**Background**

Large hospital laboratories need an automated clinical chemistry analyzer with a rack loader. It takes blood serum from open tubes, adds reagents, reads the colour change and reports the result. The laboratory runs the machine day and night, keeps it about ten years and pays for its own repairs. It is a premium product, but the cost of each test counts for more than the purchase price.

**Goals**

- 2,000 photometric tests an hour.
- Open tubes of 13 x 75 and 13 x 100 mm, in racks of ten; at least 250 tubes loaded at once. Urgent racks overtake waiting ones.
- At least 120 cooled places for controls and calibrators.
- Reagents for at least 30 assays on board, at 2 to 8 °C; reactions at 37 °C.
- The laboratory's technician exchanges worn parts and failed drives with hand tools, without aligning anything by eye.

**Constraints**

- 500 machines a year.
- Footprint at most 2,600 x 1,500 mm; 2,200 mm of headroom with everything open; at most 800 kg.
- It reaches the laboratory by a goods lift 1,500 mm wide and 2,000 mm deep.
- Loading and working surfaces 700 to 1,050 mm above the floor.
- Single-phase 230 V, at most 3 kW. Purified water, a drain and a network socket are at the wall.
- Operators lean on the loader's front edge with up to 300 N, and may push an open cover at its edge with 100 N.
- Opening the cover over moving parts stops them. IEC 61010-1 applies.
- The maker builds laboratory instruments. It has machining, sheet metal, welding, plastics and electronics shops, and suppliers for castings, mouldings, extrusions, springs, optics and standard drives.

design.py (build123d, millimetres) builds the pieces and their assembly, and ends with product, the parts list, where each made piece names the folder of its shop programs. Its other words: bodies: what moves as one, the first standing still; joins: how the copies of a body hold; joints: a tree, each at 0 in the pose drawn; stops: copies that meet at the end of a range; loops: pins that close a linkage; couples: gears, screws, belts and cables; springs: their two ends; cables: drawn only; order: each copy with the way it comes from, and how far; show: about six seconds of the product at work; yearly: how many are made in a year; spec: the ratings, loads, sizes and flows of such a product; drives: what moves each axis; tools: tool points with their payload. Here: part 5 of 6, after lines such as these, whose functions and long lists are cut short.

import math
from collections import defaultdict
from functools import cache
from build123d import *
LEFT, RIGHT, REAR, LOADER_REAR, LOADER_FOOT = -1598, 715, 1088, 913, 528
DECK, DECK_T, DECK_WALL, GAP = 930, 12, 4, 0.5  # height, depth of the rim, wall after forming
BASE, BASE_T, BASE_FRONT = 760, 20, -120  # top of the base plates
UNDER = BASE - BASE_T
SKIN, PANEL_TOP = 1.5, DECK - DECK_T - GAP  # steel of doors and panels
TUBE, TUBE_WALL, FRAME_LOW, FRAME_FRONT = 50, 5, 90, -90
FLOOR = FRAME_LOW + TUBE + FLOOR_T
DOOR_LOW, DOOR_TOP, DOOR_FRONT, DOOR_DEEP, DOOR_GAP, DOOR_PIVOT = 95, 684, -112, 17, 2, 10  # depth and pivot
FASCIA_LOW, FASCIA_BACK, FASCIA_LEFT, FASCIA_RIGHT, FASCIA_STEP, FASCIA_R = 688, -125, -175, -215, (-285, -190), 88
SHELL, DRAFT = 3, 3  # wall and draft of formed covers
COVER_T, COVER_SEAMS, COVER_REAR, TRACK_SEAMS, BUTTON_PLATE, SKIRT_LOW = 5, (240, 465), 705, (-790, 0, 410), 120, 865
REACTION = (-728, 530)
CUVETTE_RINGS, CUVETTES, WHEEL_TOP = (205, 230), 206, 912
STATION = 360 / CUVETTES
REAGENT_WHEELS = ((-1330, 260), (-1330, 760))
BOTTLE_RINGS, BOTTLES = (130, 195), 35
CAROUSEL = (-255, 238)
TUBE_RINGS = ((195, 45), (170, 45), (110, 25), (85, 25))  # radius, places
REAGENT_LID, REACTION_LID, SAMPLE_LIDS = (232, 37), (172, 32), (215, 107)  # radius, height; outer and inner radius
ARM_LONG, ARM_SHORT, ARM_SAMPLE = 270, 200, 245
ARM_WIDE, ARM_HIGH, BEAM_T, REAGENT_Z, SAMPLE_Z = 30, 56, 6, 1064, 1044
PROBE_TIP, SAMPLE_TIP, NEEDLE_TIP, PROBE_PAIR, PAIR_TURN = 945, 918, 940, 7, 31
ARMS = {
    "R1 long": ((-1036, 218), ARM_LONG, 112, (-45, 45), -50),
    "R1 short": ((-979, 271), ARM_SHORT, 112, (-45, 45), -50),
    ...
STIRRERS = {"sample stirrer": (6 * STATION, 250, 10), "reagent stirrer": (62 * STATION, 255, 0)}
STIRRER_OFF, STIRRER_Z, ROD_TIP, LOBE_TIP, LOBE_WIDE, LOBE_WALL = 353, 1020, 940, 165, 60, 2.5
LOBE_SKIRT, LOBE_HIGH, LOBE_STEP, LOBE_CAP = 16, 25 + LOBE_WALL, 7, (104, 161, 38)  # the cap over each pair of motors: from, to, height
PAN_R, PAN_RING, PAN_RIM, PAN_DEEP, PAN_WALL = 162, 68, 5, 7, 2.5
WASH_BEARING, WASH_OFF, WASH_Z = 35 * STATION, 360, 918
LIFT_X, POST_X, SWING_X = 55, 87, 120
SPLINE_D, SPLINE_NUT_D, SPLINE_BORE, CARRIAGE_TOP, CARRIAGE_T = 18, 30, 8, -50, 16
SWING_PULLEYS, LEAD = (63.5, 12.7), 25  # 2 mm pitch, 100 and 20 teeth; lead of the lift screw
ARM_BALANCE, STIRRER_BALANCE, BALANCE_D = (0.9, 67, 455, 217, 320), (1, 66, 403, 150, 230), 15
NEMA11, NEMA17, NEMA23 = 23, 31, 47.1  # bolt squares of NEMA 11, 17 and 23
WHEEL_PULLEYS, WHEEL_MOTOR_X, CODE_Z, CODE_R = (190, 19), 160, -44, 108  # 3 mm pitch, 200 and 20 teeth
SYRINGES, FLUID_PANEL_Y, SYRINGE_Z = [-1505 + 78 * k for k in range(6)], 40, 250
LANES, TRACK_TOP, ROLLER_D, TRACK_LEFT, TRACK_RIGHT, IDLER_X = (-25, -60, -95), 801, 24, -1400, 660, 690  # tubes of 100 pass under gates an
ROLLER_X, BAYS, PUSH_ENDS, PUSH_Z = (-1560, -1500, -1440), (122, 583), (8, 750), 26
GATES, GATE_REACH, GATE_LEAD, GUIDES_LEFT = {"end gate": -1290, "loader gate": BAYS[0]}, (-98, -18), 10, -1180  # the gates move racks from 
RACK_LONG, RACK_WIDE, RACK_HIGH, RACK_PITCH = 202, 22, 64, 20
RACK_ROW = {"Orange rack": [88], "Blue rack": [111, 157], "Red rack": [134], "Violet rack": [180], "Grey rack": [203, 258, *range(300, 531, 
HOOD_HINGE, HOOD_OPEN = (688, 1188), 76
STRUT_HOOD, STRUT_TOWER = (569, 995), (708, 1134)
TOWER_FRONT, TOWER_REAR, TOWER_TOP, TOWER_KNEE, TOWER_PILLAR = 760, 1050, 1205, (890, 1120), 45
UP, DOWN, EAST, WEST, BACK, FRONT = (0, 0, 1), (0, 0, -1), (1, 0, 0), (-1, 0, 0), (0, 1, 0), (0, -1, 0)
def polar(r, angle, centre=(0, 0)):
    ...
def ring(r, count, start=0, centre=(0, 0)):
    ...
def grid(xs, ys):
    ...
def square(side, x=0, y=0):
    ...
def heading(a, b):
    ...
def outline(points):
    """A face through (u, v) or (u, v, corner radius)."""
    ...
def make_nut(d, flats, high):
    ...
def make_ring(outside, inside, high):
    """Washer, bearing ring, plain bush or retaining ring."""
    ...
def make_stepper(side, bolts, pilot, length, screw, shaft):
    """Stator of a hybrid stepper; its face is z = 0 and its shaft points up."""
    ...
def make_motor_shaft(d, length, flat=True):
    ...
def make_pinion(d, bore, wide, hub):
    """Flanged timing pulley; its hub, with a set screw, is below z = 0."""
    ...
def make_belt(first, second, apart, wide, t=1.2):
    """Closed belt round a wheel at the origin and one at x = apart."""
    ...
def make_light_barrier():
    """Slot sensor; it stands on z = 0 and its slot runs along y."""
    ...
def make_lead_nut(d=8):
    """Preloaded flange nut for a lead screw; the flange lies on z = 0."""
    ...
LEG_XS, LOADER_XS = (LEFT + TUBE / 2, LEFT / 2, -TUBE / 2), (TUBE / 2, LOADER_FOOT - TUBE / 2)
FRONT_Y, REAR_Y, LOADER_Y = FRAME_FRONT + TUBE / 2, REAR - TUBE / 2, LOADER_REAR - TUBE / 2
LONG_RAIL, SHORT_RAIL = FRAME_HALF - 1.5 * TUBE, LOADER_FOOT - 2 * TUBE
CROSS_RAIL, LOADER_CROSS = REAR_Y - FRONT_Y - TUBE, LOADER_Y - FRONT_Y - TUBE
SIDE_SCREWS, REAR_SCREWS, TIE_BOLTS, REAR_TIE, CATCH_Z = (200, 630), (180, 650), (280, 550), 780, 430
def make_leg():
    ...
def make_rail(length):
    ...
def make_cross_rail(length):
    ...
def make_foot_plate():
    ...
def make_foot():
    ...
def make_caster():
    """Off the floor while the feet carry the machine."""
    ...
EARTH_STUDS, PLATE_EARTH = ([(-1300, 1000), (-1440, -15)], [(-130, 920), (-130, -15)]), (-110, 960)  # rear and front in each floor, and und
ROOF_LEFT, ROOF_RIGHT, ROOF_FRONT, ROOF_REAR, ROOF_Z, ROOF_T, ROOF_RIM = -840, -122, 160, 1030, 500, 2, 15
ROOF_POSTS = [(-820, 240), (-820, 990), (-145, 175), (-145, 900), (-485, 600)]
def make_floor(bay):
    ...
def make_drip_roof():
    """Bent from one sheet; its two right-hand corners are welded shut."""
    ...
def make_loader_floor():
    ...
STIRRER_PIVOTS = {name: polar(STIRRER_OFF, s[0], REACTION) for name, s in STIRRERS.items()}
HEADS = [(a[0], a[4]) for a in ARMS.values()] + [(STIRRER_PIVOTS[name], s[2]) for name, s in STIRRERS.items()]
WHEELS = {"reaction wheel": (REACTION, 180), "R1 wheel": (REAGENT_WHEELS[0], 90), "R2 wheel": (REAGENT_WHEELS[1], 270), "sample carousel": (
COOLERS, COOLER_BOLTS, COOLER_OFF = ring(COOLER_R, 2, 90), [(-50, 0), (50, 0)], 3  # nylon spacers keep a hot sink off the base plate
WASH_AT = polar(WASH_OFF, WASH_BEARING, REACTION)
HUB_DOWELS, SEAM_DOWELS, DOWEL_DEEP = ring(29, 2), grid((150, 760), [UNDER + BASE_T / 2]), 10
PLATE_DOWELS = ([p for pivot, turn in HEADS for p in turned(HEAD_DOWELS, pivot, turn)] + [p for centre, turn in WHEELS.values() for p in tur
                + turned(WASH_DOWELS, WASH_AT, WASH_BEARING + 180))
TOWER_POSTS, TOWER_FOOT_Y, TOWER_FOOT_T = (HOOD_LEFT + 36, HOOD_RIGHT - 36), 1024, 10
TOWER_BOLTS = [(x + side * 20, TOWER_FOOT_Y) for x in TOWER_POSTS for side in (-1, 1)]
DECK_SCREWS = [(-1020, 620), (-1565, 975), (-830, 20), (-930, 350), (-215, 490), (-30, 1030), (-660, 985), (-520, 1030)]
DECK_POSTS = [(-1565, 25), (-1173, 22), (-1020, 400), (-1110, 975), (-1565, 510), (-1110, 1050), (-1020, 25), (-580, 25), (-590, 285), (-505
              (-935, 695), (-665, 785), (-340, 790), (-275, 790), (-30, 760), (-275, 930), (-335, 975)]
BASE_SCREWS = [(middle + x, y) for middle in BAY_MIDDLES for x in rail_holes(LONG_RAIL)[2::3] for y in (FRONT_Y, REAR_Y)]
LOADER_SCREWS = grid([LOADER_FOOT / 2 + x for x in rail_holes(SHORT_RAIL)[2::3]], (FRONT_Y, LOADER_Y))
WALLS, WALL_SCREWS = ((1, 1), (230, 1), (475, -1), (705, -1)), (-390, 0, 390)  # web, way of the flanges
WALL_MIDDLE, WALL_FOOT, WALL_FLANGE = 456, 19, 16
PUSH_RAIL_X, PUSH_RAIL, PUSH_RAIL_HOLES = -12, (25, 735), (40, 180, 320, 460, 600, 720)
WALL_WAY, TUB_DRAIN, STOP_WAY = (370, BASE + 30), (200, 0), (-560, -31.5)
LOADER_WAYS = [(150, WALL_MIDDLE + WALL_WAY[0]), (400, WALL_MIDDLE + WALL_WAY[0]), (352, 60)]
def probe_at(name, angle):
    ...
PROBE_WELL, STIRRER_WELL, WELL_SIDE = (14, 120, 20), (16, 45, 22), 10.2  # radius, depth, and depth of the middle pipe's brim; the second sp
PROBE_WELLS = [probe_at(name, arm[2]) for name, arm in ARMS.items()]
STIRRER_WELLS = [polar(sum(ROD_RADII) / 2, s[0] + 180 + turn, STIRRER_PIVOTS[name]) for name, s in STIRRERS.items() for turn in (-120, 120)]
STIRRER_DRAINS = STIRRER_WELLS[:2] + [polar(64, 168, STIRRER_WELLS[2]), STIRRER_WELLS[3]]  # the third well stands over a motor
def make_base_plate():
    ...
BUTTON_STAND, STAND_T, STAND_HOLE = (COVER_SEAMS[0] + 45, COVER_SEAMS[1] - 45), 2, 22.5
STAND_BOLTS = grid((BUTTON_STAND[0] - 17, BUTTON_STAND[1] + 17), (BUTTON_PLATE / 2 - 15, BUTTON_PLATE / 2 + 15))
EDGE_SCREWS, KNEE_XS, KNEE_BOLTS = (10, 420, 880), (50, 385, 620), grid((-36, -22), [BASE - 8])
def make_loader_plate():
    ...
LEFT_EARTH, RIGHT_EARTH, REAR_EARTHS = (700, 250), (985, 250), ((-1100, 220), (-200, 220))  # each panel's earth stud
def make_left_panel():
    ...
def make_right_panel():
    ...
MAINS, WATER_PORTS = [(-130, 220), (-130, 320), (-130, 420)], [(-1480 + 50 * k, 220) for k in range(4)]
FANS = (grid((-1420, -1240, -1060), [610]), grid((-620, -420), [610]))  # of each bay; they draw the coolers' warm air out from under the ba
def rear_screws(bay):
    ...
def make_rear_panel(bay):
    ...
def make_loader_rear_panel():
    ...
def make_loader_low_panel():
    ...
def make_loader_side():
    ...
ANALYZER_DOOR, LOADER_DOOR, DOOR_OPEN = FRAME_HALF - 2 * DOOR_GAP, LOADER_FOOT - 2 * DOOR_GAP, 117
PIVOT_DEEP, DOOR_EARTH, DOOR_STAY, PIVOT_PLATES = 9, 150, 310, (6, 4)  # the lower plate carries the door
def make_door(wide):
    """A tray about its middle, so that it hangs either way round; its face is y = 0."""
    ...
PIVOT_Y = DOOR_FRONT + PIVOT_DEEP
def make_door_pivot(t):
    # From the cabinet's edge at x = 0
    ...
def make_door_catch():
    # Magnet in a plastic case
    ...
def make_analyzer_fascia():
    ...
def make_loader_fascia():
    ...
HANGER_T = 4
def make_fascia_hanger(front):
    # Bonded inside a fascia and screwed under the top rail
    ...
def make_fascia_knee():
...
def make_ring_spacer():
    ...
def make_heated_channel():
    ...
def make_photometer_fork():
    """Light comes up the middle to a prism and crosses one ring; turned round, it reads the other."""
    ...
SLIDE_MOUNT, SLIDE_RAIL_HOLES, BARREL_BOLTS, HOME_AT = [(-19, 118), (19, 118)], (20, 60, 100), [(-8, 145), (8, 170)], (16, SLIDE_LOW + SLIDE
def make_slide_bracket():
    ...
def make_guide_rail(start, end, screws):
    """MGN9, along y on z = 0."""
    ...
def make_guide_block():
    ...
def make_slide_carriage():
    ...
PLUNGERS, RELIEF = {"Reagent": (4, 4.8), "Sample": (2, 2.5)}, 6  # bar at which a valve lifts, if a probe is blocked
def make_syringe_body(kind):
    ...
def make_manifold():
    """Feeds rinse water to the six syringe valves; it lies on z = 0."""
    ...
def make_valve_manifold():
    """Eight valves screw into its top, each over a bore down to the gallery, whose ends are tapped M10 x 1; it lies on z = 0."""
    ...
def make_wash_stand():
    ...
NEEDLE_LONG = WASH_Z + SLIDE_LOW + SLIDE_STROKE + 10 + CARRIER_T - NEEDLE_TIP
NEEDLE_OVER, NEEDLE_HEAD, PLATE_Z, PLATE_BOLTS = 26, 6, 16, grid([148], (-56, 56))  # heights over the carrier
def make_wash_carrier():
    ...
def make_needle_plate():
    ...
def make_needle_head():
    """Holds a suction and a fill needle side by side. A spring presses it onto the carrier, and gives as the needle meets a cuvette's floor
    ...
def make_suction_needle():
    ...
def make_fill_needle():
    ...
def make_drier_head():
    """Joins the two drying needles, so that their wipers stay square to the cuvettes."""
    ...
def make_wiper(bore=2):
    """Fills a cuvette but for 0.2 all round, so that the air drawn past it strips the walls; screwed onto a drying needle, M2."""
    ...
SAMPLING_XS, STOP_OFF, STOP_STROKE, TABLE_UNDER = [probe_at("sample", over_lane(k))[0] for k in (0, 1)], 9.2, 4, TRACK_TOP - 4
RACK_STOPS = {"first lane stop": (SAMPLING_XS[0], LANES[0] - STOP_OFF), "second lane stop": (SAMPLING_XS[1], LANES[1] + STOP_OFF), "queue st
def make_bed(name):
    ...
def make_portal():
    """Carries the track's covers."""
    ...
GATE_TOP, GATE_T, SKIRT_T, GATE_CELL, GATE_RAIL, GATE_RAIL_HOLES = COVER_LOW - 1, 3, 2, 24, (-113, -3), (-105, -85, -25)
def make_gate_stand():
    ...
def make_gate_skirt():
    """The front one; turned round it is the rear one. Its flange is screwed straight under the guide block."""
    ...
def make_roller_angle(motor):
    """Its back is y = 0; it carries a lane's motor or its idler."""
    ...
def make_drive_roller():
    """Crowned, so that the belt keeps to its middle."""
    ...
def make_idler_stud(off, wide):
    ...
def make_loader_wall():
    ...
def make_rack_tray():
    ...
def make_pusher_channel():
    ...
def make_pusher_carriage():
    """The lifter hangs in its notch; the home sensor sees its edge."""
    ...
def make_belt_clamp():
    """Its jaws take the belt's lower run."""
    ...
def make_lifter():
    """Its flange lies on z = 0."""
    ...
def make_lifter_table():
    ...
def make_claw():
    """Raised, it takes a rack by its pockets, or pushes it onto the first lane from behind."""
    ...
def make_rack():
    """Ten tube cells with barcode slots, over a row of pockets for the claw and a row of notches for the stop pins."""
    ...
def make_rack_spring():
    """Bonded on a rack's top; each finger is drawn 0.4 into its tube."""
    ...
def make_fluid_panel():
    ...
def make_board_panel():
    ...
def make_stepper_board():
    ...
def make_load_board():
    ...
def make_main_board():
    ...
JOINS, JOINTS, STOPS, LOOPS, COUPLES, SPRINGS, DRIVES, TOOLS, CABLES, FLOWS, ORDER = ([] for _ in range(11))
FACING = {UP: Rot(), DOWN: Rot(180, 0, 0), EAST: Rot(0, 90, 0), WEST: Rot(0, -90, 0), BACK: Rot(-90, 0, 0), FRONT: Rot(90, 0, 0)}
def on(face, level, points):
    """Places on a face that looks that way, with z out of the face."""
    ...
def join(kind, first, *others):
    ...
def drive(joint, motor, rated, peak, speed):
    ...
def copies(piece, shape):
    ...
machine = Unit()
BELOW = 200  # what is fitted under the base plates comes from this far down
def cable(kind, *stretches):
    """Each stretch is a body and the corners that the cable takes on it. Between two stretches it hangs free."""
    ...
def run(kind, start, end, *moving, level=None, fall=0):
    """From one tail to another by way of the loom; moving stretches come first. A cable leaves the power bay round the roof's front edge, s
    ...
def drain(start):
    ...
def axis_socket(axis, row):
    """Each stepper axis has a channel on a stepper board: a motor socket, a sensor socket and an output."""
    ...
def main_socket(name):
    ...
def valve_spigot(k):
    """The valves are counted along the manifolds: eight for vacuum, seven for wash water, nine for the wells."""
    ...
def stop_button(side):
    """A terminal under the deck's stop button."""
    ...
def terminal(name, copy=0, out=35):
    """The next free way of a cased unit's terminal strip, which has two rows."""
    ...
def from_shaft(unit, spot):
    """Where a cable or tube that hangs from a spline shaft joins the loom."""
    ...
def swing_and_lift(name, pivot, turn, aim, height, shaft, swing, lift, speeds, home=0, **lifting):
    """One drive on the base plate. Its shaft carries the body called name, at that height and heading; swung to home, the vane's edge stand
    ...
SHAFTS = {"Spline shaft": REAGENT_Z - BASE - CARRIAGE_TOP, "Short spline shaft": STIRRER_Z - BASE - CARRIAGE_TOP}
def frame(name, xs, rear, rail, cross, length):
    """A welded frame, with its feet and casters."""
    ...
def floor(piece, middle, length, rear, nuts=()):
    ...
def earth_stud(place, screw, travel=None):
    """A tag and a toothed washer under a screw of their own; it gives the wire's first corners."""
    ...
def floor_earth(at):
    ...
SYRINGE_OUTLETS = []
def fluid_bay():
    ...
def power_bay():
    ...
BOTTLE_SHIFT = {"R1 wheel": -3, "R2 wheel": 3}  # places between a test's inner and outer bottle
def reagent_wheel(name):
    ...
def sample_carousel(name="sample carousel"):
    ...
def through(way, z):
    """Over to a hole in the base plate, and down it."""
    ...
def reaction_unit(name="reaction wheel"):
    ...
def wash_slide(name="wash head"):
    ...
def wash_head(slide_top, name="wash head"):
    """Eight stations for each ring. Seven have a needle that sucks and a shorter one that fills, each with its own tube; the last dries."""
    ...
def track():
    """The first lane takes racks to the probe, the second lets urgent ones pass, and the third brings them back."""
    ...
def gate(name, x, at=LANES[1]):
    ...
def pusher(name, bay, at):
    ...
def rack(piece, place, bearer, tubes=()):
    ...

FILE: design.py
def loader():
    walls = machine.put_all("Loader wall", [Pos(x, WALL_MIDDLE, 0) * Rot(0, 0, 90 - 90 * way) for x, way in WALLS], UP, 170)
    machine.screws("Screw M5x12", UP, BASE + 2, [(x + way * WALL_FOOT, WALL_MIDDLE + y) for x, way in WALLS for y in WALL_SCREWS])
    machine.put("Grommet", on(WEST, WALLS[2][0], [(WALL_MIDDLE + WALL_WAY[0], WALL_WAY[1])])[0], EAST, 20)
    trays = [pusher("unload pusher", BAYS[0], 260), pusher("feed pusher", BAYS[1], 560)]
    for tray, bay, ys in zip(trays, BAYS, ((420, 443), (200, 223, 246))):
        for y in ys:
            rack("Grey rack", Pos(bay, y, TRACK_TOP), tray, ["Sample tube"] * 10 * (y == 200))
    return walls


def buttons(unit, piece, places, thick):
    unit.put_all(piece, on(UP, DECK, places))
    unit.put_all("Button nut", on(DOWN, DECK - thick, places), DOWN)


def deck():
    machine.put_all("Standoff M5x158", on(UP, BASE, DECK_SCREWS))
    machine.put_all("Standoff M5x166", on(UP, BASE, DECK_POSTS))
    plans, panels = [outline(plan) for plan in deck_outlines()], {}
    for k, strip in ((0, "Long seam strip"), (2, "Short seam strip"), (1, None), (3, None)):
        unit, screws = machine.part(name=DECK_PANELS[k].lower() + " with pads"), [p for p in DECK_SCREWS if plans[k].is_inside((*p, 0))]
        panels[k] = unit.put(DECK_PANELS[k])
        join("glue", panels[k], *unit.put_all("Deck pad", on(UP, DECK - DECK_T, screws), DOWN), *([unit.put(strip, way=DOWN)] if strip else []))
        if plans[k].is_inside((*DECK_BUTTON, 0)):
            buttons(unit, "Stop button", [DECK_BUTTON], DECK_WALL)
        machine.fit(unit, UP, 230)
        machine.screws("Button screw M5x16", UP, DECK - DECK_WALL, screws)
        join("press", panels[k], *machine.put_all("Screw cap", on(UP, DECK, screws), UP, 10))
    panels = [panels[k] for k in range(len(plans))]
    under = lambda centre, r: [panel for panel, plan in zip(panels, plans) if any(plan.is_inside((*p, 0)) for p in ring(r, 4, 45, centre))]
    pans = {STIRRER_PIVOTS[name]: machine.put("Stirrer pan", Pos(*STIRRER_PIVOTS[name], DECK) * Rot(0, 0, s[0] + 180), travel=160) for name, s in STIRRERS.items()}
    bearers = lambda centre, r: [pan for pivot, pan in pans.items() if math.dist(pivot, centre) < PAN_R] or under(centre, r)
    for pivot, pan in pans.items():
        join("rests", pan, *under(pivot, PAN_R))
    for pivot, _ in HEADS:
        join("rests", machine.put("Deck collar", Pos(*pivot, DECK), travel=160), *bearers(pivot, 13))
    for piece, wells, top, (r, deep, _) in (("Probe well", PROBE_WELLS, DECK - GROOVE_DEEP, PROBE_WELL), ("Stirrer well", STIRRER_WELLS, DECK - PAN_DEEP, STIRRER_WELL)):
        for centre in wells:
            join("rests", machine.put(piece, Pos(*centre, top), travel=150), *bearers(centre, r))
            way, low = dict(zip(STIRRER_WELLS, STIRRER_DRAINS)).get(centre, centre), top - deep - SPIGOT_LONG
            waste, rinse = (machine.part(Pos(off, 0, 0)).tail((*centre, low), *[(*centre, low - 22), (*way, low - 30)] * (way != centre)) for off in (0, WELL_SIDE)[::-1 if piece == "Probe well" else 1])
            drain(waste)
            run("line", rinse, valve_spigot(-1 - (PROBE_WELLS + STIRRER_WELLS).index(centre)))
    for k, centre in enumerate(REAGENT_WHEELS):
        place, under_bite = Pos(*centre, LID_RIM) * Rot(0, 0, LID_TURNS[k]), BITE_FLOOR - SHELL
        unit, door = machine.part(place, f"reagent lid {k + 1} with foam"), machine.part(place, f"reagent hatch {k + 1} with foam")
        lid, hatch = unit.put(f"Reagent lid {k + 1}"), door.put("Reagent hatch")
        join("glue", lid, unit.put(f"Lid foam {k + 1}", Pos(0, 0, under_bite - LID_FOAM[1]), DOWN), unit.put("Lid key", Rot(0, 0, bite_turn(k)) * Pos(*REAGENT_KEY, under_bite), DOWN))
        join("glue", hatch, door.put("Hatch foam", Pos(0, 0, REAGENT_LID[1] - SHELL - HATCH_FOAM[1]), DOWN))
        for half, piece in ((unit, lid), (door, hatch)):
            machine.fit(half)
            join("rests", piece, panels[0])
    join("rests", machine.put("Reaction lid", Pos(*REACTION, LID_RIM)), *under(REACTION, 160))
    bearer = panels[2]
    for piece, key, thick in zip(("Sample lid", "Inner sample lid"), SAMPLE_KEYS, (8, 6)):
        unit = machine.part(name=piece.lower() + " with key")
        lid = unit.put(piece)
        join("glue", lid, unit.put("Lid key", Pos(*key, DECK - thick), DOWN))
        machine.fit(unit)
        join("rests", lid, bearer)
        bearer = lid
    return panels[3]


DECK_PANELS = ("Left deck", "Front deck", "Carousel deck", "Rear deck")
KINDS = {ARM_LONG: "Long", ARM_SHORT: "Short", ARM_SAMPLE: "Sample"}


def arm_height(name):
    return SAMPLE_Z if name == "sample" else REAGENT_Z


def pipetting_arm(unit, name):
    reach, foot, tubes = ARMS[name][1], -SHAFTS["Spline shaft"] - 15, []
    tip = (SAMPLE_TIP if name == "sample" else PROBE_TIP) - arm_height(name)
    beam, heater = unit.put(KINDS[reach] + " arm beam", travel=20, body=name), unit.part(Pos(reach + HEATER_X, 0, BEAM_T))
    unit.put("Arm nut", Pos(0, 0, BEAM_T), travel=20, body=name)
    for k, place in enumerate(on(UP, 0, probes_of(reach))):
        join("press", beam, unit.put("Probe bush", place, travel=20, body=name))
        probe = unit.part(place, f"{name} probe {k + 1}")
        tubes.append(probe.put("Sample probe" if name == "sample" else "Reagent probe", Pos(0, 0, tip), body=name))
        join("solder", tubes[-1], probe.put("Probe hub", body=name))
        unit.fit(probe, UP, 160)  # it rides up on its spring if it strikes something, and is listed on the arm's body
        unit.put("Probe spring", place * Pos(0, 0, BEAM_T + 2), travel=20, body=name)
        FLOWS.append({"of": "water", "bar": RELIEF, "in": probe.point(0, 0, PROBE_TOP - 1), "out": probe.point(0, 0, tip + 1)})
        (x, y, _), spot, z = place.position, (3 * k - 1.5, -1.5), 44 + 3 * k
        start = unit.tail((x, y, UNION_TOP), (x, y, z), (reach - 30, -7, z))
        if name in DOSING:
            cable("tube", (name, start + heater.tail((12, -7, z - BEAM_T), (12, -7, HEATER_HIGH))))
            start = heater.tail((-10, -7, HEATER_HIGH), (-10, -7, z - BEAM_T))
        run("tube", from_shaft(unit, spot), SYRINGE_OUTLETS.pop(0), (name, start + unit.tail((20, -7, z), (*spot, z), (*spot, foot))))
    if name in DOSING:
        heater.put("Reagent heater", travel=20, body=name)
        heater.screws("Screw M3x20", UP, HEATER_HIGH, HEATER_BOLTS, name)
        lead = heater.tail((-10, -2, HEATER_HIGH), (-10, -2, 30)) + unit.tail((40, -7, 36), (20, -7, 36), (1.5, -1.5, 36), (1.5, -1.5, foot))
        run("sensor", from_shaft(unit, (1.5, -1.5)), axis_socket(name + " swing", "output"), (name, lead))
    x, y = reach + LEVEL_SOCKET[0], LEVEL_SOCKET[1]
    run("sensor", from_shaft(unit, (0, 2)), axis_socket(name + " lift", "sensor"), (name, unit.tail((x, y, LEVEL_Z + 1.6), (x, y + 2, 42), (24, y + 2, 42), (0, 2, 42), (0, 2, foot))))
    cable("sensor", ("frame", axis_socket(name + " lift", "sensor") + axis_socket(name + " swing", "sensor")[::-1]))  # its fourth core, the crash signal, goes on to the next socket
    board = unit.part(Pos(reach, 0, 0))
    board.put_all("Standoff M3x12", on(UP, BEAM_T, LEVEL_HOLES), UP, 10, name)
    board.put("Level board", Pos(0, 0, LEVEL_Z), body=name)
    board.screws("Screw M3x6", UP, LEVEL_Z + 1.6, LEVEL_HOLES, name)
    for tube, place in zip(tubes, on(UP, 0, probes_of(reach))):
        join("crimp", tube, unit.put("Probe union", place, travel=20, body=name))
    unit.put_all("Standoff M3x48", on(UP, BEAM_T, cover_posts(reach)), UP, 10, name)
    unit.put(KINDS[reach] + " arm cover", body=name)
    unit.screws("Button screw M3x8", UP, ARM_HIGH, cover_posts(reach), name)
    TOOLS.append({"on": tubes[-1], "at": unit.point(reach, 0, tip), "payload_kg": 0.001})


def stirrer(unit, name):
    unit.put("Stirrer plate", travel=20, body=name)
    unit.put("Arm nut", Pos(0, 0, 6), travel=20, body=name)
    for k, place in enumerate(on(UP, 0, ROD_PLACES)):
        spin = f"{name} rod {k + 1}"
        motor = unit.motor("Rod motor", "Rod motor shaft", place * Pos(0, 0, 6), spin, UP, body=name)
        rod = unit.part(place, spin + " in its chuck")
        chuck = rod.put("Rod chuck", Pos(0, 0, -13), body=spin)
        join("press", chuck, motor[1])
        rod.put("Stirring rod", Pos(0, 0, ROD_TIP - STIRRER_Z), DOWN, 20, spin)
        rod.screws("Set screw M2x2", BACK, ROD_D / 2 + 2, [(0, -10)], spin)
        lobe = unit.part(Rot(0, 0, 120 * k))
        lobe.along(["@" + unit.close(rod)], (0, 0, -7), (0, 45, 0))
        r, side = place.position.length, 1 - 2 * (k // 3)
        for lead, z, angle, pin in (("plus", 20, 15, -1.25), ("minus", 26, 45, 1.25)):
            x, y = polar(2.8, angle * side)
            corners = [(r - 5.6, 5.6 * side, z), (r - 14, 14 * side, z), (50, 14 * side, z), (20, y, z / 2 + 18), (x, y, z / 2 + 18), (x, y, -SHAFTS["Short spline shaft"] - 15)]
            run(lead, from_shaft(lobe, (x, y)), [p + Vector(pin, 0, 0) for p in axis_socket(name + " lift", "output")], (name, lobe.tail(*corners)))
        drive(spin, motor, 0.002, 0.006, 12000)
    unit.put_all("Standoff M3x25", on(UP, 6, LOBE_POSTS), UP, 10, name)
    unit.put("Stirrer cover", Pos(0, 0, 6), body=name)
    unit.screws("Button screw M3x8", UP, 6 + LOBE_HIGH, LOBE_POSTS, name)


def tower():
    unit = machine.part(name="tower")
    beam = unit.put("Tower beam", Pos(0, BEAM_Y, BEAM_Z))
    for x, way in zip(TOWER_POSTS, (WEST, EAST)):
        post = unit.put("Tower post", Pos(x, 0, 0), way)
        join("weld", post, beam, unit.put("Tower foot", Pos(x, TOWER_FOOT_Y, BASE), DOWN))
    brackets = unit.put_all("Hinge bracket", [Pos(x + side * (HINGE_ARM_T / 2 + HINGE_FLANGE + HINGE_BRACKET_T / 2), 0, 0) for x, side in zip(HINGE_XS, (-1, 1))], DOWN)
    join("weld", beam, *brackets)
    roof = unit.along([unit.lay("Tower roof")], (0, 0, 300))[0]
    cheeks = [unit.put("Left cheek", way=WEST), unit.put("Right cheek", way=EAST)]
    join("weld", roof, beam, *cheeks)
    for piece, way, y in (("Standoff M5x40", FRONT, TOWER_FRONT), ("Nut M5", BACK, TOWER_FRONT + SKIN), ("Buffer", FRONT, TOWER_FRONT - BUFFER_POST)):
        unit.put_all(piece, on(way, y, grid(BUFFER_XS, [BUFFER_Z])), way, 12)
    unit.put("Hood switch", on(BACK, TOWER_FRONT - SWITCH_OUT, [HOOD_SWITCH])[0], FRONT, 30)
    for way, y in ((FRONT, TOWER_FRONT), (BACK, TOWER_FRONT + SKIN)):
        unit.put("Thin nut M8", on(way, y, [HOOD_SWITCH])[0], way, 50)
    # The coil's 12 V comes from the stop button and goes on to the contactor; the second contact tells the main board
    for k, ((x, z), end) in enumerate(zip(ring(2, 3, 90, HOOD_SWITCH), (stop_button(1), terminal("Contactor"), main_socket("hood switch")))):
        y = TOWER_FOOT_Y - 18 + 3 * k
        run("sensor", machine.tail((x, TOWER_FRONT - SWITCH_OUT + SWITCH_LONG, z), (x, y, z), (x, y, BASE + 40), (x, TOWER_FOOT_Y - 34, BASE + 40)) + through("tower", BASE + 40), end)
    machine.fit(unit, UP, 450)
    machine.screws("Screw M6x30", DOWN, UNDER, TOWER_BOLTS, travel=BELOW)
    return brackets


def hood(brackets):
    swing = Pos(0, *HOOD_HINGE) * Rot(-HOOD_OPEN, 0, 0) * Pos(0, *HOOD_HINGE).inverse()
    unit = machine.part(swing, "hood with hinges")
    band = unit.put("Hood band", body="hood")
    join("glue", band, unit.put("Hood pane", way=FRONT, body="hood"))
    lining = unit.part(name="hood bar with beam")
    bar = lining.put("Hood bar", body="hood")
    beam = lining.put("Hood beam", way=BACK, body="hood")
    join("weld", bar, beam, *(lining.put("Weld nut M6", on(way, x, [STRUT_HOOD])[0], way, body="hood") for way, x in zip((WEST, EAST), BAR_LEGS)))
    for k, way in enumerate((WEST, EAST)):
        join("glue", lining.put("Hood packer", Pos(BAR_LEGS[k], STRUT_HOOD[0] + 34, 0) * Rot(0, 0, 180 * k), way, body="hood"), bar, band)
    lining.put("Hood magnet", way=WEST, body="hood")
    lining.screws("Screw M3x12", WEST, HOOD_SWITCH[0] - MAGNET_T / 2, MAGNET_BOLTS, "hood")
    for x, (outward, inward), bracket in zip(HINGE_XS, ((WEST, EAST), (EAST, WEST)), brackets):
        hinge, face = lining.part(Pos(x, *HOOD_HINGE)), outward[0] * HINGE_ARM_T / 2
        arm = hinge.put("Hinge arm", way=DOWN, body="hood")
        bush = hinge.put("Hinge bush", on(inward, face, [(0, 0)])[0], outward, 20, "hood")
        stop = hinge.put("Dowel 6x24", on(outward, -face, [(HINGE_HEEL, 0)])[0], outward, 20, "hood")
        join("weld", beam, arm)
        join("press", arm, bush, stop)
        STOPS.append({"joint": "hood", "at": 0, "between": [stop, bracket]})
    unit.fit(lining, BACK, 200)
    join("glue", band, bar)
    machine.part(swing).along(["@" + machine.close(unit)], (0, 0, 14), (0, -240, 0))
    for x, inward in zip(HINGE_XS, (EAST, WEST)):
        machine.put("Hinge pin", on(inward, x - inward[0] * (HINGE_ARM_T / 2 + HINGE_FLANGE), [HOOD_HINGE])[0], inward, 24)
    join("glue", beam, machine.part(swing).put("Band liner", way=DOWN, body="hood"))
    upper = unit.point(0, *STRUT_HOOD)[1:]
    aim = Rot(heading(upper, STRUT_TOWER) - 90, 0, 0)
    for k, (x, inward, outward) in enumerate(zip(STRUT_XS, (EAST, WEST), (WEST, EAST))):
        name = ("left", "right")[k] + " gas spring"
        pair = [machine.lay("Gas spring", Pos(x, *upper) * aim, name), machine.lay("Gas spring rod", Pos(x, *STRUT_TOWER) * aim * FACING[DOWN], name + " rod")]
        machine.along(pair, (0, -26, 0), (30 * inward[0], 0, 0), (0, -240, 0))
        for way, face, eye, body in ((inward, BAR_LEGS[k] + BAR_T * inward[0], upper, "hood"), (outward, TOWER_POSTS[k] + 3 * outward[0], STRUT_TOWER, "frame")):
            machine.put("Strut spacer", on(way, face, [eye])[0], FRONT, 300, body)
            machine.put("Strut stud", on(way, face, [eye])[0], way, 24, body)
        if not k:  # open, the dowels in the hinge arms end its travel; shut, the buffers
            machine.joint("hood", "hinge", "frame", "hood", (HINGE_XS[0], *HOOD_HINGE), EAST, (0, HOOD_OPEN), holds_by=pair)
        machine.joint(name, "hinge", "hood", name, (x, *upper), EAST)
        machine.joint(name + " rod", "slide", name, name + " rod", (x, *STRUT_TOWER), tuple((aim * Pos(0, 0, 1)).position), (-98, 0))
        STOPS.append({"joint": name + " rod", "at": 0, "between": pair})
        LOOPS.append({"between": [name + " rod", "frame"], "at": [x, *STRUT_TOWER], "axis": EAST})


def panel_earth(unit, inward, face, at):
    """A stud through a painted panel, with a toothed washer on bare metal; it gives the wire's first corners."""
    stud = unit.part(on(inward, face, [at])[0])
    stud.screws("Button screw M5x12", DOWN, -SKIN, [(0, 0)])
    for piece, z in (("Toothed washer", 0), ("Earth tag", 0.6), ("Nut M5", 1.6)):
        stud.put(piece, Pos(0, 0, z))
    return stud.tail((0, 18, 3.6), (0, 44, 3.6), (0, 44, 64))


def drip_roof():
    """Two spacers under each left post and one under the middle post make the roof fall toward its open edge."""
    stacks = ((0, "Screw M5x8", ROOF_POSTS[2:4]), (1, "Screw M5x12", ROOF_POSTS[4:]), (2, "Screw M5x16", ROOF_POSTS[:2]))
    left, right = ROOF_POSTS[0][0], ROOF_POSTS[2][0]
    fall = math.degrees(math.atan(2 * COOLER_OFF / (right - left)))
    for count, _, posts in stacks:
        for k in range(count):
            machine.put_all("Cooler spacer", on(DOWN, ROOF_Z - k * COOLER_OFF, posts), DOWN, 12)
    # Posts, spacers and heads are square, so each touches the leaning sheet at one side
    place = Pos(right, 0, ROOF_Z - 0.055) * Rot(0, -fall, 0) * Pos(-right, 0, -ROOF_Z)
    machine.along([machine.lay("Drip roof", place)], (0, 0, -18), (69, 0, 0), (0, 1000, 0))
    for count, screw, posts in stacks:
        machine.screws(screw, DOWN, ROOF_Z - ROOF_T - count * COOLER_OFF - 0.12, posts)

def panels():
    for bay, (piece, inward, outward, face, at, ys) in enumerate((("Left panel", EAST, WEST, LEFT, LEFT_EARTH, (FRONT_Y, REAR_Y)), ("Right panel", WEST, EAST, 0, RIGHT_EARTH, [REAR_Y]))):
        unit = machine.part(name=piece.lower() + " with stud")
        unit.put(piece)
        run("earth", panel_earth(unit, inward, face, at), floor_earth(EARTH_STUDS[bay][0]), level=at[1])
        machine.fit(unit, outward)
        machine.screws("Button screw M5x8", outward, face + SKIN * outward[0], grid(ys, SIDE_SCREWS))
    for bay, piece in enumerate(("Wet rear panel", "Dry rear panel")):
        unit = machine.part(name=piece.lower() + " with fittings")
        sheet = unit.put(piece)
        unit.put_all("Fan", on(FRONT, REAR, FANS[bay]), FRONT)
        unit.screws("Button screw M4x10", BACK, REAR + SKIN, [p for x, z in FANS[bay] for p in square(105, x, z)])
        run("earth", panel_earth(unit, FRONT, REAR, REAR_EARTHS[bay]), floor_earth(EARTH_STUDS[bay][0]), level=REAR_EARTHS[bay][1] + 44)
        if bay:
            for fitting, place in zip(("Mains inlet", "Breaker", "Network socket"), on(BACK, REAR + SKIN, MAINS)):
                join("snap", sheet, unit.put(fitting, place, BACK))
        else:
            unit.put_all("Bulkhead", on(BACK, REAR + SKIN, WATER_PORTS), BACK)
            unit.put_all("Bulkhead nut", on(FRONT, REAR, WATER_PORTS), FRONT)
        machine.fit(unit, BACK)
        machine.screws("Button screw M5x8", BACK, REAR + SKIN, rear_screws(bay))
    machine.put("Loader low panel", way=EAST)
    machine.screws("Button screw M5x8", EAST, LOADER_FOOT + SKIN, grid((FRONT_Y, LOADER_Y), SIDE_SCREWS))
    machine.put("Loader rear panel", way=BACK)
    machine.screws("Button screw M5x8", BACK, LOADER_REAR + SKIN, grid((LOADER_XS[0] + 12, LOADER_XS[1] - 12), REAR_SCREWS))
    side = machine.put("Loader side", way=EAST, travel=200)
    machine.screws("Button screw M4x10", EAST, RIGHT, grid(EDGE_SCREWS, [UNDER + BASE_T / 2]))
    return side


def door(name, piece, edge, hand, wide, catch_x):
    """hand is 1 for a door hung at its left edge, -1 at its right."""
    flip, x, high = Rot(0, 90 - 90 * hand, 0), edge + hand * (DOOR_GAP + DOOR_PIVOT), UNDER - TUBE
    bolts = [(edge + hand * (TUBE + u), FRONT_Y) for u in (25, 55)]
    catch = machine.put("Door catch", on(FRONT, FRAME_FRONT, [(catch_x, CATCH_Z)])[0], FRONT)
    machine.screws("Screw M5x10", FRONT, FRAME_FRONT - 4, [(catch_x, CATCH_Z)])
    plates = []
    for plate, z, t, screw in zip(("Lower door pivot", "Upper door pivot"), (FRAME_LOW, high), PIVOT_PLATES, ("Screw M5x12", "Screw M5x10")):
        plates.append(machine.put(plate, Pos(edge, 0, z - t / 2) * flip, FRONT))
        machine.screws(screw, DOWN, z - t, bolts)
    machine.put("Door bush", Pos(x, PIVOT_Y, FRAME_LOW), FRONT)
    unit = machine.part(name=name + " with studs")
    leaf = unit.put(piece, Pos(edge + hand * (DOOR_GAP + wide / 2), DOOR_FRONT, (DOOR_LOW + DOOR_TOP) / 2) * flip, body=name)

    def stud(along, z, inward, *stack):
        at = unit.part(Pos(edge + hand * (DOOR_GAP + along), PIVOT_Y, z) * Rot(0, 0, 90 * hand * inward[2]) * FACING[inward])
        at.screws("Button screw M5x10", DOWN, 0, [(0, 0)], name)
        for part, over in zip(("Toothed washer", *stack, "Nut M5"), (0, 0.6, 1.6)):
            at.put(part, Pos(0, 0, SKIN + over), UP, 12, name)
        return at

    # The stay comes taut just before the door's edge meets the leg, where the range ends
    STAYS[edge + hand * (TUBE + 110)] = (name, stud(DOOR_STAY, DOOR_TOP, DOWN, "Stay eye").tail((0, 18, SKIN + 3.6), (0, 40, SKIN + 3.6), (0, 55, 110)))
    if wide == ANALYZER_DOOR:
        start, end = stud(DOOR_EARTH, DOOR_LOW, UP, "Earth tag").tail((0, 18, SKIN + 3.6), (0, 110, SKIN + 3.6), (0, 110, 90)), floor_earth(EARTH_STUDS[hand < 0][-1])
        strap = machine.part(Pos(edge + hand * 75, 0, FLOOR)).tail((0, FRAME_FRONT + 10, 110), (0, FRAME_FRONT + 10, 35), (0, end[1].Y, 35))
        cable("earth", (name, start), ("frame", strap + end[::-1]))
    machine.fit(unit, FRONT)
    machine.put("Door washer", Pos(x, PIVOT_Y, DOOR_TOP), FRONT)
    join("press", plates[0], machine.put("Grooved pin", Pos(x, PIVOT_Y, FRAME_LOW - PIVOT_PLATES[0]), DOWN, 20))
    join("press", plates[1], machine.along([machine.lay("Grooved pin", Pos(x, PIVOT_Y, high) * FACING[DOWN])], (0, 0, 18), (0, -40, 0))[0])
    machine.joint(name, "hinge", "frame", name, (x, PIVOT_Y, DOOR_LOW), (0, 0, -hand), (0, DOOR_OPEN), holds_by="hand")
    STOPS.append({"joint": name, "at": 0, "between": [leaf, catch]})


STAYS = {}  # by the hanger whose screw holds a stay's other eye


def fascia(piece, hangers):
    unit = machine.part(name=piece.lower() + " with hangers")
    shell = unit.put(piece)
    for hanger, x in hangers:
        join("glue", shell, unit.put(hanger, Pos(x, 0, 0), BACK))
    machine.fit(unit, FRONT, 200)
    for _, x in hangers:
        under = machine.part(Pos(x, FRONT_Y, UNDER - TUBE - HANGER_T) * FACING[DOWN])
        if x in STAYS:
            under.put("Stay eye", Rot(0, 0, 180))
            cable("stay", STAYS[x], ("frame", under.tail((0, -30, 110), (0, -34, 3), (0, -18, 3))))
        under.screws("Screw M5x10", UP, int(x in STAYS), [(0, 0)], travel=60)


def covers(portals, walls, side):
    for k, bearers in enumerate((portals[0:3], portals[2:5], portals[4:6], [portals[5], side])):
        join("rests", machine.put(f"Track cover {k + 1}", travel=20), *bearers)
    for piece, bearers in (("Unload cover", walls[:2]), ("Middle cover", walls[1:3]), ("Feed cover", walls[2:])):
        join("rests", machine.put(piece), *bearers)
    keys = machine.part(name="plate with buttons")
    join("press", keys.put("Button stand"), *keys.put_all("Clinch nut M5", on(UP, BASE + STAND_T, STAND_BOLTS), UP, 10))
    keys.put("Button plate")
    buttons(keys, "Button", LOADER_BUTTONS, COVER_T + STAND_T)
    machine.fit(keys, UP, 200)
    machine.screws("Screw M5x25", DOWN, UNDER, STAND_BOLTS, travel=BELOW)
    for k, (x, y) in enumerate(LOADER_BUTTONS):
        run("sensor", machine.tail((x, y, DECK - 30), (x, y, DECK - 70), (LOADER_WAYS[2][0] + (x - LOADER_WAYS[2][0]) / 5, y, BASE + 30)), main_socket(f"button {k + 1}"))
    unit = machine.part(name="ledge with cleat")
    ledge = unit.put("Loader ledge")
    join("glue", ledge, unit.put("Ledge cleat", way=DOWN))
    machine.fit(unit)
    join("rests", ledge, *walls)
    for piece, xs in RACK_ROW.items():
        for x in xs:
            rack(piece, Pos(x, COVER_REAR + 18 + RACK_LONG / 2, DECK) * Rot(0, 0, -90), ledge)


def assemble():
    machine.fit(frame("analyzer frame", LEG_XS, REAR_Y, "Long frame rail", "Cross rail", LONG_RAIL))
    machine.fit(frame("loader frame", LOADER_XS, LOADER_Y, "Short frame rail", "Loader cross rail", SHORT_RAIL), EAST)
    for ties in (grid([FRONT_Y], TIE_BOLTS), [(REAR_TIE, UNDER - TUBE / 2)]):
        machine.put_all("Tie sleeve", on(EAST, -TUBE, ties), WEST, 110)
        for way in (WEST, EAST):
            machine.put_all("End washer", on(way, TUBE * way[0], ties), way)
        machine.screws("Screw M8x120", WEST, -TUBE - 3, ties)
        machine.put_all("Nut M8", on(EAST, TUBE + 3, ties), EAST, 20)
    floor("Loader floor", LOADER_FOOT / 2, SHORT_RAIL, LOADER_Y)
    fluid_bay()
    power_bay()
    plate = machine.part(name="base plate with dowels")
    join("press", plate.put("Base plate"), *plate.put_all("Dowel 6x16", on(UP, BASE - DOWEL_DEEP, PLATE_DOWELS)), *plate.put_all("Dowel 6x16", on(EAST, -DOWEL_DEEP, SEAM_DOWELS), EAST))
    plate.put_all("Standoff M5x240", on(DOWN, UNDER, ROOF_POSTS), DOWN, 20)
    machine.fit(plate, UP, 300)
    machine.put("Loader plate", way=EAST)
    machine.screws("Screw M5x25", UP, BASE, BASE_SCREWS + LOADER_SCREWS)
    run("earth", earth_stud(on(DOWN, UNDER, [PLATE_EARTH])[0], "Screw M5x10", BELOW), floor_earth(EARTH_STUDS[1][1]))
    heads = {name: swing_and_lift(name, pivot, turn, aim, arm_height(name), "Spline shaft", span, (-110, 30) if name == "sample" else (-120, 10), (300, 500)) for name, (pivot, _, aim, span, turn) in ARMS.items()}
    for name, (bearing, aim, turn) in STIRRERS.items():
        work = bearing + 180 - aim
        heads[name] = swing_and_lift(name, STIRRER_PIVOTS[name], turn, aim, STIRRER_Z, "Short spline shaft", (work - 120, work + 120), (-53, 10), (240, 200), home=work, after={name + " swing": round(work, 2)})
    reaction_unit()
    reagent_wheel("R1 wheel")
    reagent_wheel("R2 wheel")
    sample_carousel()
    washer = wash_slide()
    portals = track()
    walls = loader()
    for name, x in GATES.items():
        gate(name, x)
    under_guard = deck()
    wash_head(washer)
    for name in ARMS:
        pipetting_arm(heads[name], name)
    for name in STIRRERS:
        stirrer(heads[name], name)
    join("rests", machine.put("Wash guard", Pos(*WASH_AT) * Rot(0, 0, WASH_BEARING + 180), UP, 220), under_guard)
    hood(tower())
    drip_roof()
    door("left door", "Analyzer door", LEFT, 1, ANALYZER_DOOR, LEG_XS[1] - 12)
    door("right door", "Analyzer door", 0, -1, ANALYZER_DOOR, LEG_XS[1] + 12)
    door("loader door", "Loader door", LOADER_FOOT, -1, LOADER_DOOR, LOADER_XS[0] - 12)
    hanger_xs = [x for x, y in BASE_SCREWS if y == FRONT_Y]
    fascia("Analyzer fascia", list(zip(["Short hanger"] * 3 + ["Long hanger"], hanger_xs)))
    machine.put_all("Fascia knee", [Pos(x, 0, 0) for x in KNEE_XS], FRONT)
    machine.screws("Screw M5x16", FRONT, BASE_FRONT - HANGER_T, [(x + u, z) for x in KNEE_XS for u, z in KNEE_BOLTS])
    fascia("Loader fascia", [("Long hanger", x) for x, y in LOADER_SCREWS if y == FRONT_Y])
    covers(portals, walls, panels())


assemble()


# ---------------------------------------------------------------- one test cycle
def bottles_under_probes(name):
    (centre, turn), step = WHEELS[name], 360 / BOTTLES
    inner, outer = (heading(centre, probe_at(arm, over_bottle(arm))) for arm in DOSING if arm[:2] == name[:2])
    return (2 * inner + 3 * (outer - BOTTLE_SHIFT[name] * step)) / 5 - turn


def swings(aims):
    return {name + " swing": round(aim - ARMS[name][2], 2) for name, aim in aims.items()}


def lifts(reagent, sample):
    return {name + " lift": reagent if name in DOSING else sample for name in ARMS}


def stirrers(index=None, lift=None):
    return {name + " lift": lift for name in STIRRERS} if index is None else {name + " swing": round(bearing + 180 - aim + index, 2) for name, (bearing, aim, _) in STIRRERS.items()}


def syringes(at):
    return {f"syringe {k + 1}": at for k in range(len(SYRINGES))}


RODS = [f"{name} rod {k + 1}" for name in STIRRERS for k in range(len(ROD_PLACES))]
RAISED, AT_BOTTLES = PROBE_TIP - SAMPLE_TIP, {name: over_bottle(name) for name in DOSING}
SHOW = [
    {"move": lifts(0, RAISED), "seconds": 0.2},
    {"move": {**swings({**AT_BOTTLES, "sample": over_tube(0)}), **stirrers(0), **{name: round(bottles_under_probes(name), 2) for name in BOTTLE_SHIFT},
              "sample carousel": round(heading(CAROUSEL, probe_at("sample", over_tube(0))) - WHEELS["sample carousel"][1], 2), "feed pusher": -266, "end gate": -35, "loader gate": 35, "lane 1": 720, "lane 2": 720, "lane 3": -720}, "seconds": 1.1},
    {"move": {**lifts(-95, -80), **stirrers(lift=-52), "wash head": -54, "feed pusher claw": 7}, "seconds": 0.6},
    {"move": {**syringes(-12), **dict.fromkeys(RODS, 1080)}, "seconds": 0.4},
    {"move": {**lifts(0, RAISED), **stirrers(lift=0), "wash head": 0, "feed pusher claw": 0}, "seconds": 0.6},
    {"move": {**swings({**{name: over_cuvette(name) for name in DOSING}, "sample": over_cuvette("sample", 1)}), **stirrers(120), "reaction wheel": round(69 * STATION, 3), "unload pusher": 200, **dict.fromkeys(GATES, 0)}, "seconds": 1.1},
    {"move": {**lifts(-56, RAISED - 56), **stirrers(lift=-52), "wash head": -54}, "seconds": 0.6},
    {"move": {**syringes(12), **dict.fromkeys(RODS, 2160)}, "seconds": 0.5},
    {"move": {**lifts(0, RAISED), **stirrers(lift=0), "wash head": 0}, "seconds": 0.6},
    {"move": {"hood": HOOD_OPEN, **dict.fromkeys(RACK_STOPS, STOP_STROKE)}, "seconds": 1},
    {"move": swings({**AT_BOTTLES, "sample": over_lane(1)}), "seconds": 0.7},
    {"move": lifts(-120, -109), "seconds": 0.5},
    {"move": lifts(0, RAISED), "seconds": 0.5},
    {"move": {**swings({name: arm[2] for name, arm in ARMS.items()}), "hood": 0, **dict.fromkeys(RACK_STOPS, 0)}, "seconds": 1},
]

ALU, ALU_SHEET, INOX, SHEET_STEEL, MILD = "aluminium 6061-T6", "aluminium 5052-H32", "stainless steel 304", "steel DC01", "mild steel S235"
BRIGHT, STEEL, ANODISED, ZINC = "aluminium", "stainless steel", "black anodised aluminium", "zinc steel"
WHITE, PAINT, GREY, GLOSS, AMBER = "#d9d9d3 plastic", "#d4d5d0 paint", "#3a3c40 paint", "#151517 plastic", "#6b4a22 clear"


def made(folder, material, finish, **more):
    return {"folder": folder, "material": material, "finish": finish, **more}


def bought(name, finish=None, grams=None, material=None, threads=None, **more):
    return {key: value for key, value in dict(bought=name, finish=finish, grams=grams, material=material, threads=threads, **more).items() if value}


if __name__ == "__main__":
    assembly = Compound(children=[
        *copies("Head plate", make_head_plate()),  # Head plate
        *copies("Spline housing", make_spline_housing()),  # Spline housing
        *copies("Bearing spacer", make_bearing_spacer()),  # Bearing spacer
        *copies("Swing disc", make_swing_disc()),  # Swing disc
        *copies("Barrier bracket", make_barrier_bracket()),  # Barrier bracket
        *copies("Carriage", make_carriage()),  # Carriage
        *copies("Long arm beam", make_arm_beam(ARM_LONG)),  # Long arm beam
        *copies("Arm balance spring", make_balance_spring(*ARM_BALANCE)),  # Arm balance spring
        *copies("Stirrer balance spring", make_balance_spring(*STIRRER_BALANCE)),  # Stirrer balance spring
        *copies("Stop sleeve 100", make_ring(*SLEEVE, 100)),  # Stop sleeve 100
        *copies("Stop sleeve 110", make_ring(*SLEEVE, 110)),  # Stop sleeve 110
        *copies("Spring seat", make_spring_seat()),  # Spring seat
        *copies("Leg", make_leg()),  # Leg
        *copies("Long frame rail", make_rail(LONG_RAIL)),  # Long frame rail
        *copies("Short frame rail", make_rail(SHORT_RAIL)),  # Short frame rail
        *copies("Cross rail", make_cross_rail(CROSS_RAIL)),  # Cross rail
        *copies("Loader cross rail", make_cross_rail(LOADER_CROSS)),  # Loader cross rail
        *copies("Foot plate", make_foot_plate()),  # Foot plate
        *copies("Wet floor", make_floor(0)),  # Wet floor
        *copies("Dry floor", make_floor(1)),  # Dry floor
        *copies("Loader floor", make_loader_floor()),  # Loader floor
        *copies("Drip roof", make_drip_roof()),  # Drip roof
        *copies("Fluid panel", make_fluid_panel()),  # Fluid panel
        *copies("Board panel", make_board_panel()),  # Board panel
        *copies("Motor saddle", make_motor_saddle()),  # Motor saddle
        *copies("Portal", make_portal()),  # Portal
        *copies("Motor angle", make_roller_angle(True)),  # Motor angle
        *copies("Idler angle", make_roller_angle(False)),  # Idler angle
        *copies("Loader wall", make_loader_wall()),  # Loader wall
        *copies("Pusher channel", make_pusher_channel()),  # Pusher channel
        *copies("Gate stand", make_gate_stand()),  # Gate stand
        *copies("Button stand", make_button_stand()),  # Button stand
        *copies("Lower door pivot", make_door_pivot(PIVOT_PLATES[0])),  # Lower door pivot
        *copies("Upper door pivot", make_door_pivot(PIVOT_PLATES[1])),  # Upper door pivot
        *copies("Short hanger", make_fascia_hanger(FASCIA_LEFT)),  # Short hanger
        *copies("Long hanger", make_fascia_hanger(FASCIA_RIGHT)),  # Long hanger
        *copies("Fascia knee", make_fascia_knee()),  # Fascia knee
        *copies("Left panel", make_left_panel()),  # Left panel
        *copies("Right panel", make_right_panel()),  # Right panel
        *copies("Wet rear panel", make_rear_panel(0)),  # Wet rear panel
        *copies("Dry rear panel", make_rear_panel(1)),  # Dry rear panel
        *copies("Loader rear panel", make_loader_rear_panel()),  # Loader rear panel
        *copies("Loader low panel", make_loader_low_panel()),  # Loader low panel
        *copies("Loader side", make_loader_side()),  # Loader side
        *copies("Analyzer door", make_door(ANALYZER_DOOR)),  # Analyzer door
        *copies("Loader door", make_door(LOADER_DOOR)),  # Loader door
        *copies("Tower roof", make_tower_roof()),  # Tower roof
        *copies("Left cheek", make_tower_cheek(-1)),  # Left cheek
        *copies("Right cheek", make_tower_cheek(1)),  # Right cheek
        *copies("Hood bar", make_hood_bar()),  # Hood bar
        *copies("Tower post", make_tower_post()),  # Tower post
        *copies("Tower foot", make_tower_foot()),  # Tower foot
        *copies("Tower beam", make_tower_beam()),  # Tower beam
        *copies("Hood beam", make_hood_beam()),  # Hood beam
        *copies("Hinge arm", make_hinge_arm()),  # Hinge arm
        *copies("Hinge bracket", make_hinge_bracket()),  # Hinge bracket
        *copies("Slide bracket", make_slide_bracket()),  # Slide bracket
        *copies("Wash stand", make_wash_stand()),  # Wash stand
        *copies("Base plate", make_base_plate()),  # Base plate
        *copies("Loader plate", make_loader_plate()),  # Loader plate
        *copies("Short arm beam", make_arm_beam(ARM_SHORT)),  # Short arm beam
        *copies("Sample arm beam", make_arm_beam(ARM_SAMPLE)),  # Sample arm beam
        *copies("Slide carriage", make_slide_carriage()),  # Slide carriage
        *copies("Pusher carriage", make_pusher_carriage()),  # Pusher carriage
        *copies("Drive roller", make_drive_roller()),  # Drive roller
        *copies("Wheel spacer", make_wheel_spacer("Wheel spacer")),  # Wheel spacer
        *copies("Carousel spacer", make_wheel_spacer("Carousel spacer")),  # Carousel spacer
        *copies("Hub spacer", make_hub_spacer()),  # Hub spacer
        *copies("Gate skirt", make_gate_skirt()),  # Gate skirt
        *copies("Lower sample disc", make_sample_disc(False)),  # Lower sample disc
        *copies("Upper sample disc", make_sample_disc(True)),  # Upper sample disc
        *copies("Hub housing", make_hub_housing()),  # Hub housing
        *copies("Reaction wheel", make_reaction_wheel()),  # Reaction wheel
        *copies("Photometer fork", make_photometer_fork()),  # Photometer fork
        *copies("Ring spacer", make_ring_spacer()),  # Ring spacer
        *copies("Stirrer plate", make_stirrer_plate()),  # Stirrer plate
        *copies("Heated channel", make_heated_channel()),  # Heated channel
        *copies("End bed", make_bed("End bed")),  # End bed
        *copies("Track bed", make_bed("Track bed")),  # Track bed
        *copies("Loader bed", make_bed("Loader bed")),  # Loader bed
        *copies("Cold tub", make_tub()),  # Cold tub
        *copies("Foam floor", make_foam_floor()),  # Foam floor
        *copies("Foam jacket", make_foam_jacket()),  # Foam jacket
        *copies("Lid foam 1", make_lid_foam(0)),  # Lid foam 1
        *copies("Lid foam 2", make_lid_foam(1)),  # Lid foam 2
        *copies("Hatch foam", make_hatch_foam()),  # Hatch foam
        *copies("Reaction code disc", make_code_disc(CUVETTES)),  # Reaction code disc
        *copies("Reagent code disc", make_code_disc(BOTTLES)),  # Reagent code disc
        *copies("Sample code disc", make_code_disc(TUBE_RINGS[0][1])),  # Sample code disc
        *copies("Cuvette ring", make_cuvette_ring()),  # Cuvette ring
        *copies("Cuvette retainer", make_cuvette_retainer()),  # Cuvette retainer
        *copies("Rack tray", make_rack_tray()),  # Rack tray
        *copies("Claw", make_claw()),  # Claw
        *copies("Reagent probe", make_reagent_probe()),  # Reagent probe
        *copies("Sample probe", make_sample_probe()),  # Sample probe
        *copies("Suction needle", make_suction_needle()),  # Suction needle
        *copies("Fill needle", make_fill_needle()),  # Fill needle
        *copies("Needle plate", make_needle_plate()),  # Needle plate
        *copies("Stirring rod", make_stirring_rod()),  # Stirring rod
        *copies("Spindle", make_spindle()),  # Spindle
        *copies("Probe hub", make_probe_hub()),  # Probe hub
        *copies("Rod chuck", make_rod_chuck()),  # Rod chuck
        *copies("Needle head", make_needle_head()),  # Needle head
        *copies("Drier head", make_drier_head()),  # Drier head
        *copies("Probe spring", make_ring(5, 4.2, LEVEL_Z - BEAM_T - 2)),  # Probe spring
        *copies("Left deck", make_deck_panel(0)),  # Left deck
        *copies("Front deck", make_deck_panel(1)),  # Front deck
        *copies("Carousel deck", make_deck_panel(2)),  # Carousel deck
        *copies("Rear deck", make_deck_panel(3)),  # Rear deck
        *copies("Deck pad", make_deck_pad()),  # Deck pad
        *copies("Long seam strip", make_seam_strip("Long seam strip")),  # Long seam strip
        *copies("Short seam strip", make_seam_strip("Short seam strip")),  # Short seam strip
        *copies("Reagent lid 1", make_reagent_lid(0)),  # Reagent lid 1
        *copies("Reagent lid 2", make_reagent_lid(1)),  # Reagent lid 2
        *copies("Reagent hatch", make_reagent_hatch()),  # Reagent hatch
        *copies("Reaction lid", make_reaction_lid()),  # Reaction lid
        *copies("Sample lid", make_sample_lid()),  # Sample lid
        *copies("Inner sample lid", make_inner_sample_lid()),  # Inner sample lid
        *copies("Analyzer fascia", make_analyzer_fascia()),  # Analyzer fascia
        *copies("Loader fascia", make_loader_fascia()),  # Loader fascia
        *copies("Long arm cover", make_arm_cover(ARM_LONG)),  # Long arm cover
        *copies("Short arm cover", make_arm_cover(ARM_SHORT)),  # Short arm cover
        *copies("Sample arm cover", make_arm_cover(ARM_SAMPLE)),  # Sample arm cover
        *copies("Stirrer cover", make_stirrer_cover()),  # Stirrer cover
        *copies("Button plate", make_button_plate()),  # Button plate
        *copies("Loader ledge", make_loader_ledge()),  # Loader ledge
        *copies("Ledge cleat", make_ledge_cleat()),  # Ledge cleat
        *copies("Lid key", make_lid_key()),  # Lid key
        *copies("Hood packer", make_hood_packer()),  # Hood packer
        *copies("Reagent tray", make_reagent_tray()),  # Reagent tray
        *copies("Hood band", make_hood_band()),  # Hood band
        *copies("Band liner", make_band_liner()),  # Band liner
        *copies("Hood pane", make_hood_pane()),  # Hood pane
        *copies("Track cover 1", make_track_cover(0)),  # Track cover 1
        *copies("Track cover 2", make_track_cover(1)),  # Track cover 2
        *copies("Track cover 3", make_track_cover(2)),  # Track cover 3
        *copies("Track cover 4", make_track_cover(3)),  # Track cover 4
        *copies("Unload cover", make_unload_cover()),  # Unload cover
        *copies("Middle cover", make_middle_cover()),  # Middle cover
        *copies("Feed cover", make_feed_cover()),  # Feed cover
        *copies("Deck collar", make_deck_collar()),  # Deck collar
        *copies("Probe bush", make_probe_bush()),  # Probe bush
        *copies("Drying needle", make_ring(2, 0.8, NEEDLE_LONG + NEEDLE_OVER)),  # Drying needle
        *copies("Wash carrier", make_wash_carrier()),  # Wash carrier
        *copies("Wiper", make_wiper()),  # Wiper
        *copies("Probe well", make_well(*PROBE_WELL, True)),  # Probe well
        *copies("Stirrer well", make_well(*STIRRER_WELL, False)),  # Stirrer well
        *copies("Stirrer pan", make_stirrer_pan()),  # Stirrer pan
        *copies("Reagent syringe body", make_syringe_body("Reagent")),  # Reagent syringe body
        *copies("Sample syringe body", make_syringe_body("Sample")),  # Sample syringe body
        *copies("Manifold", make_manifold()),  # Manifold
        *copies("Valve manifold", make_valve_manifold()),  # Valve manifold
        *copies("Grey rack", make_rack()),  # Grey rack
        *copies("Orange rack", make_rack()),  # Orange rack
        *copies("Blue rack", make_rack()),  # Blue rack
        *copies("Red rack", make_rack()),  # Red rack
        *copies("Violet rack", make_rack()),  # Violet rack
        *copies("Rack spring", make_rack_spring()),  # Rack spring
        *copies("Level board", make_level_board()),  # Level board
        *copies("Stepper board", make_stepper_board()),  # Stepper board
        *copies("Main board", make_main_board()),  # Main board
        *copies("Load board", make_load_board()),  # Load board
        *copies("Valve board", make_stepper_board()),  # Valve board
        *copies("Wash guard", make_wash_guard()),  # Wash guard
        *copies("Spline nut", make_spline_nut()),  # Spline nut
        *copies("Spline shaft", make_spline_shaft(SHAFTS["Spline shaft"])),  # Spline shaft
        *copies("Short spline shaft", make_spline_shaft(SHAFTS["Short spline shaft"])),  # Short spline shaft
        *copies("Arm guide post", make_guide_post(ARM_BALANCE[-1])),  # Arm guide post
        *copies("Stirrer guide post", make_guide_post(STIRRER_BALANCE[-1])),  # Stirrer guide post
        *copies("Wide washer", make_ring(9, 3.2, 0.8)),  # Wide washer
        *copies("Guide bush", make_ring(12, 10.06, CARRIAGE_T)),  # Guide bush
        *copies("Stop collar", make_stop_collar()),  # Stop collar
        *copies("Retaining ring 15", make_ring(19, 14.3, 1)),  # Retaining ring 15
        *copies("Stepper 42", make_stepper(42.3, NEMA17, 22, 48, 3, 5)),  # Stepper 42
        *copies("Stepper 42 shaft", make_motor_shaft(5, 24)),  # Stepper 42 shaft
        *copies("Lift stepper", make_stepper(42.3, NEMA17, 22, 48, 3, 8)),  # Lift stepper
        *copies("Lift screw", make_motor_shaft(8, 212, False)),  # Lift screw
        *copies("Lift nut", make_lead_nut()),  # Lift nut
        *copies("Pinion 20", make_pinion(SWING_PULLEYS[1], 5, 8, 8)),  # Pinion 20
        *copies("Swing pulley", make_swing_pulley()),  # Swing pulley
        *copies("Swing belt", make_belt(*SWING_PULLEYS, SWING_X, 6)),  # Swing belt
        *copies("Light barrier", make_light_barrier()),  # Light barrier
        *copies("Arm nut", make_nut(14, 21, 7)),  # Arm nut
        *copies("Foot", make_foot()),  # Foot
        *copies("Caster", make_caster()),  # Caster
        *copies("Nut M8", make_nut(8, 13, 6.8)),  # Nut M8
        *copies("Door catch", make_door_catch()),  # Door catch
        *copies("Door bush", make_ring(12, 6.2, DOOR_LOW - FRAME_LOW)),  # Door bush
        *copies("Hinge bush", make_hinge_bush()),  # Hinge bush
        *copies("Hinge pin", make_strut_stud()),  # Hinge pin
        *copies("Gas spring", make_strut_cylinder()),  # Gas spring
        *copies("Gas spring rod", make_strut_rod()),  # Gas spring rod
        *copies("Strut stud", make_strut_stud()),  # Strut stud
        *copies("Button", make_button()),  # Button

        *copies("Stepper 56", make_stepper(56.4, NEMA23, 38.1, 56, 4, 6.35)),  # Stepper 56
        *copies("Stepper 56 shaft", make_motor_shaft(6.35, 21)),  # Stepper 56 shaft
        *copies("Slide stepper", make_stepper(42.3, NEMA17, 22, 48, 3, 8)),  # Slide stepper
        *copies("Slide screw", make_motor_shaft(8, 100, False)),  # Slide screw
        *copies("Slide nut", make_lead_nut()),  # Slide nut
        *copies("Rod motor", make_rod_motor()),  # Rod motor
        *copies("Rod motor shaft", make_rod_shaft()),  # Rod motor shaft
        *copies("Short rail", make_guide_rail(8, 108, SLIDE_RAIL_HOLES)),  # Short rail
        *copies("Short rail block", make_guide_block()),  # Short rail block
        *copies("Long rail", make_guide_rail(*PUSH_RAIL, PUSH_RAIL_HOLES)),  # Long rail
        *copies("Long rail block", make_guide_block()),  # Long rail block
        *copies("Gate rail", make_guide_rail(*GATE_RAIL, GATE_RAIL_HOLES)),  # Gate rail
        *copies("Gate rail block", make_guide_block()),  # Gate rail block
        *copies("Wheel pulley", make_wheel_pulley()),  # Wheel pulley
        *copies("Wheel pinion", make_pinion(WHEEL_PULLEYS[1], 6.35, 11, 5)),  # Wheel pinion
        *copies("Wheel belt", make_belt(*WHEEL_PULLEYS, WHEEL_MOTOR_X, 9)),  # Wheel belt
        *copies("Pusher belt", make_belt(SWING_PULLEYS[1], SWING_PULLEYS[1], PUSH_ENDS[1] - PUSH_ENDS[0], 6)),  # Pusher belt
        *copies("Lane belt 1", make_belt(ROLLER_D, ROLLER_D, IDLER_X - ROLLER_X[0], 15, 1)),  # Lane belt 1
        *copies("Lane belt 2", make_belt(ROLLER_D, ROLLER_D, IDLER_X - ROLLER_X[1], 15, 1)),  # Lane belt 2
        *copies("Lane belt 3", make_belt(ROLLER_D, ROLLER_D, IDLER_X - ROLLER_X[2], 15, 1)),  # Lane belt 3
        *copies("Lane idler stud", make_idler_stud(3.4, 16)),  # Lane idler stud
        *copies("Lane idler", make_ring(ROLLER_D, 6.1, 16)),  # Lane idler
        *copies("Pusher idler stud", make_idler_stud(7.9, 8)),  # Pusher idler stud
        *copies("Pusher idler", make_ring(SWING_PULLEYS[1], 6.1, 8)),  # Pusher idler
        *copies("Belt clamp", make_belt_clamp()),  # Belt clamp
        *copies("Lifter", make_lifter()),  # Lifter
        *copies("Lifter table", make_lifter_table()),  # Lifter table
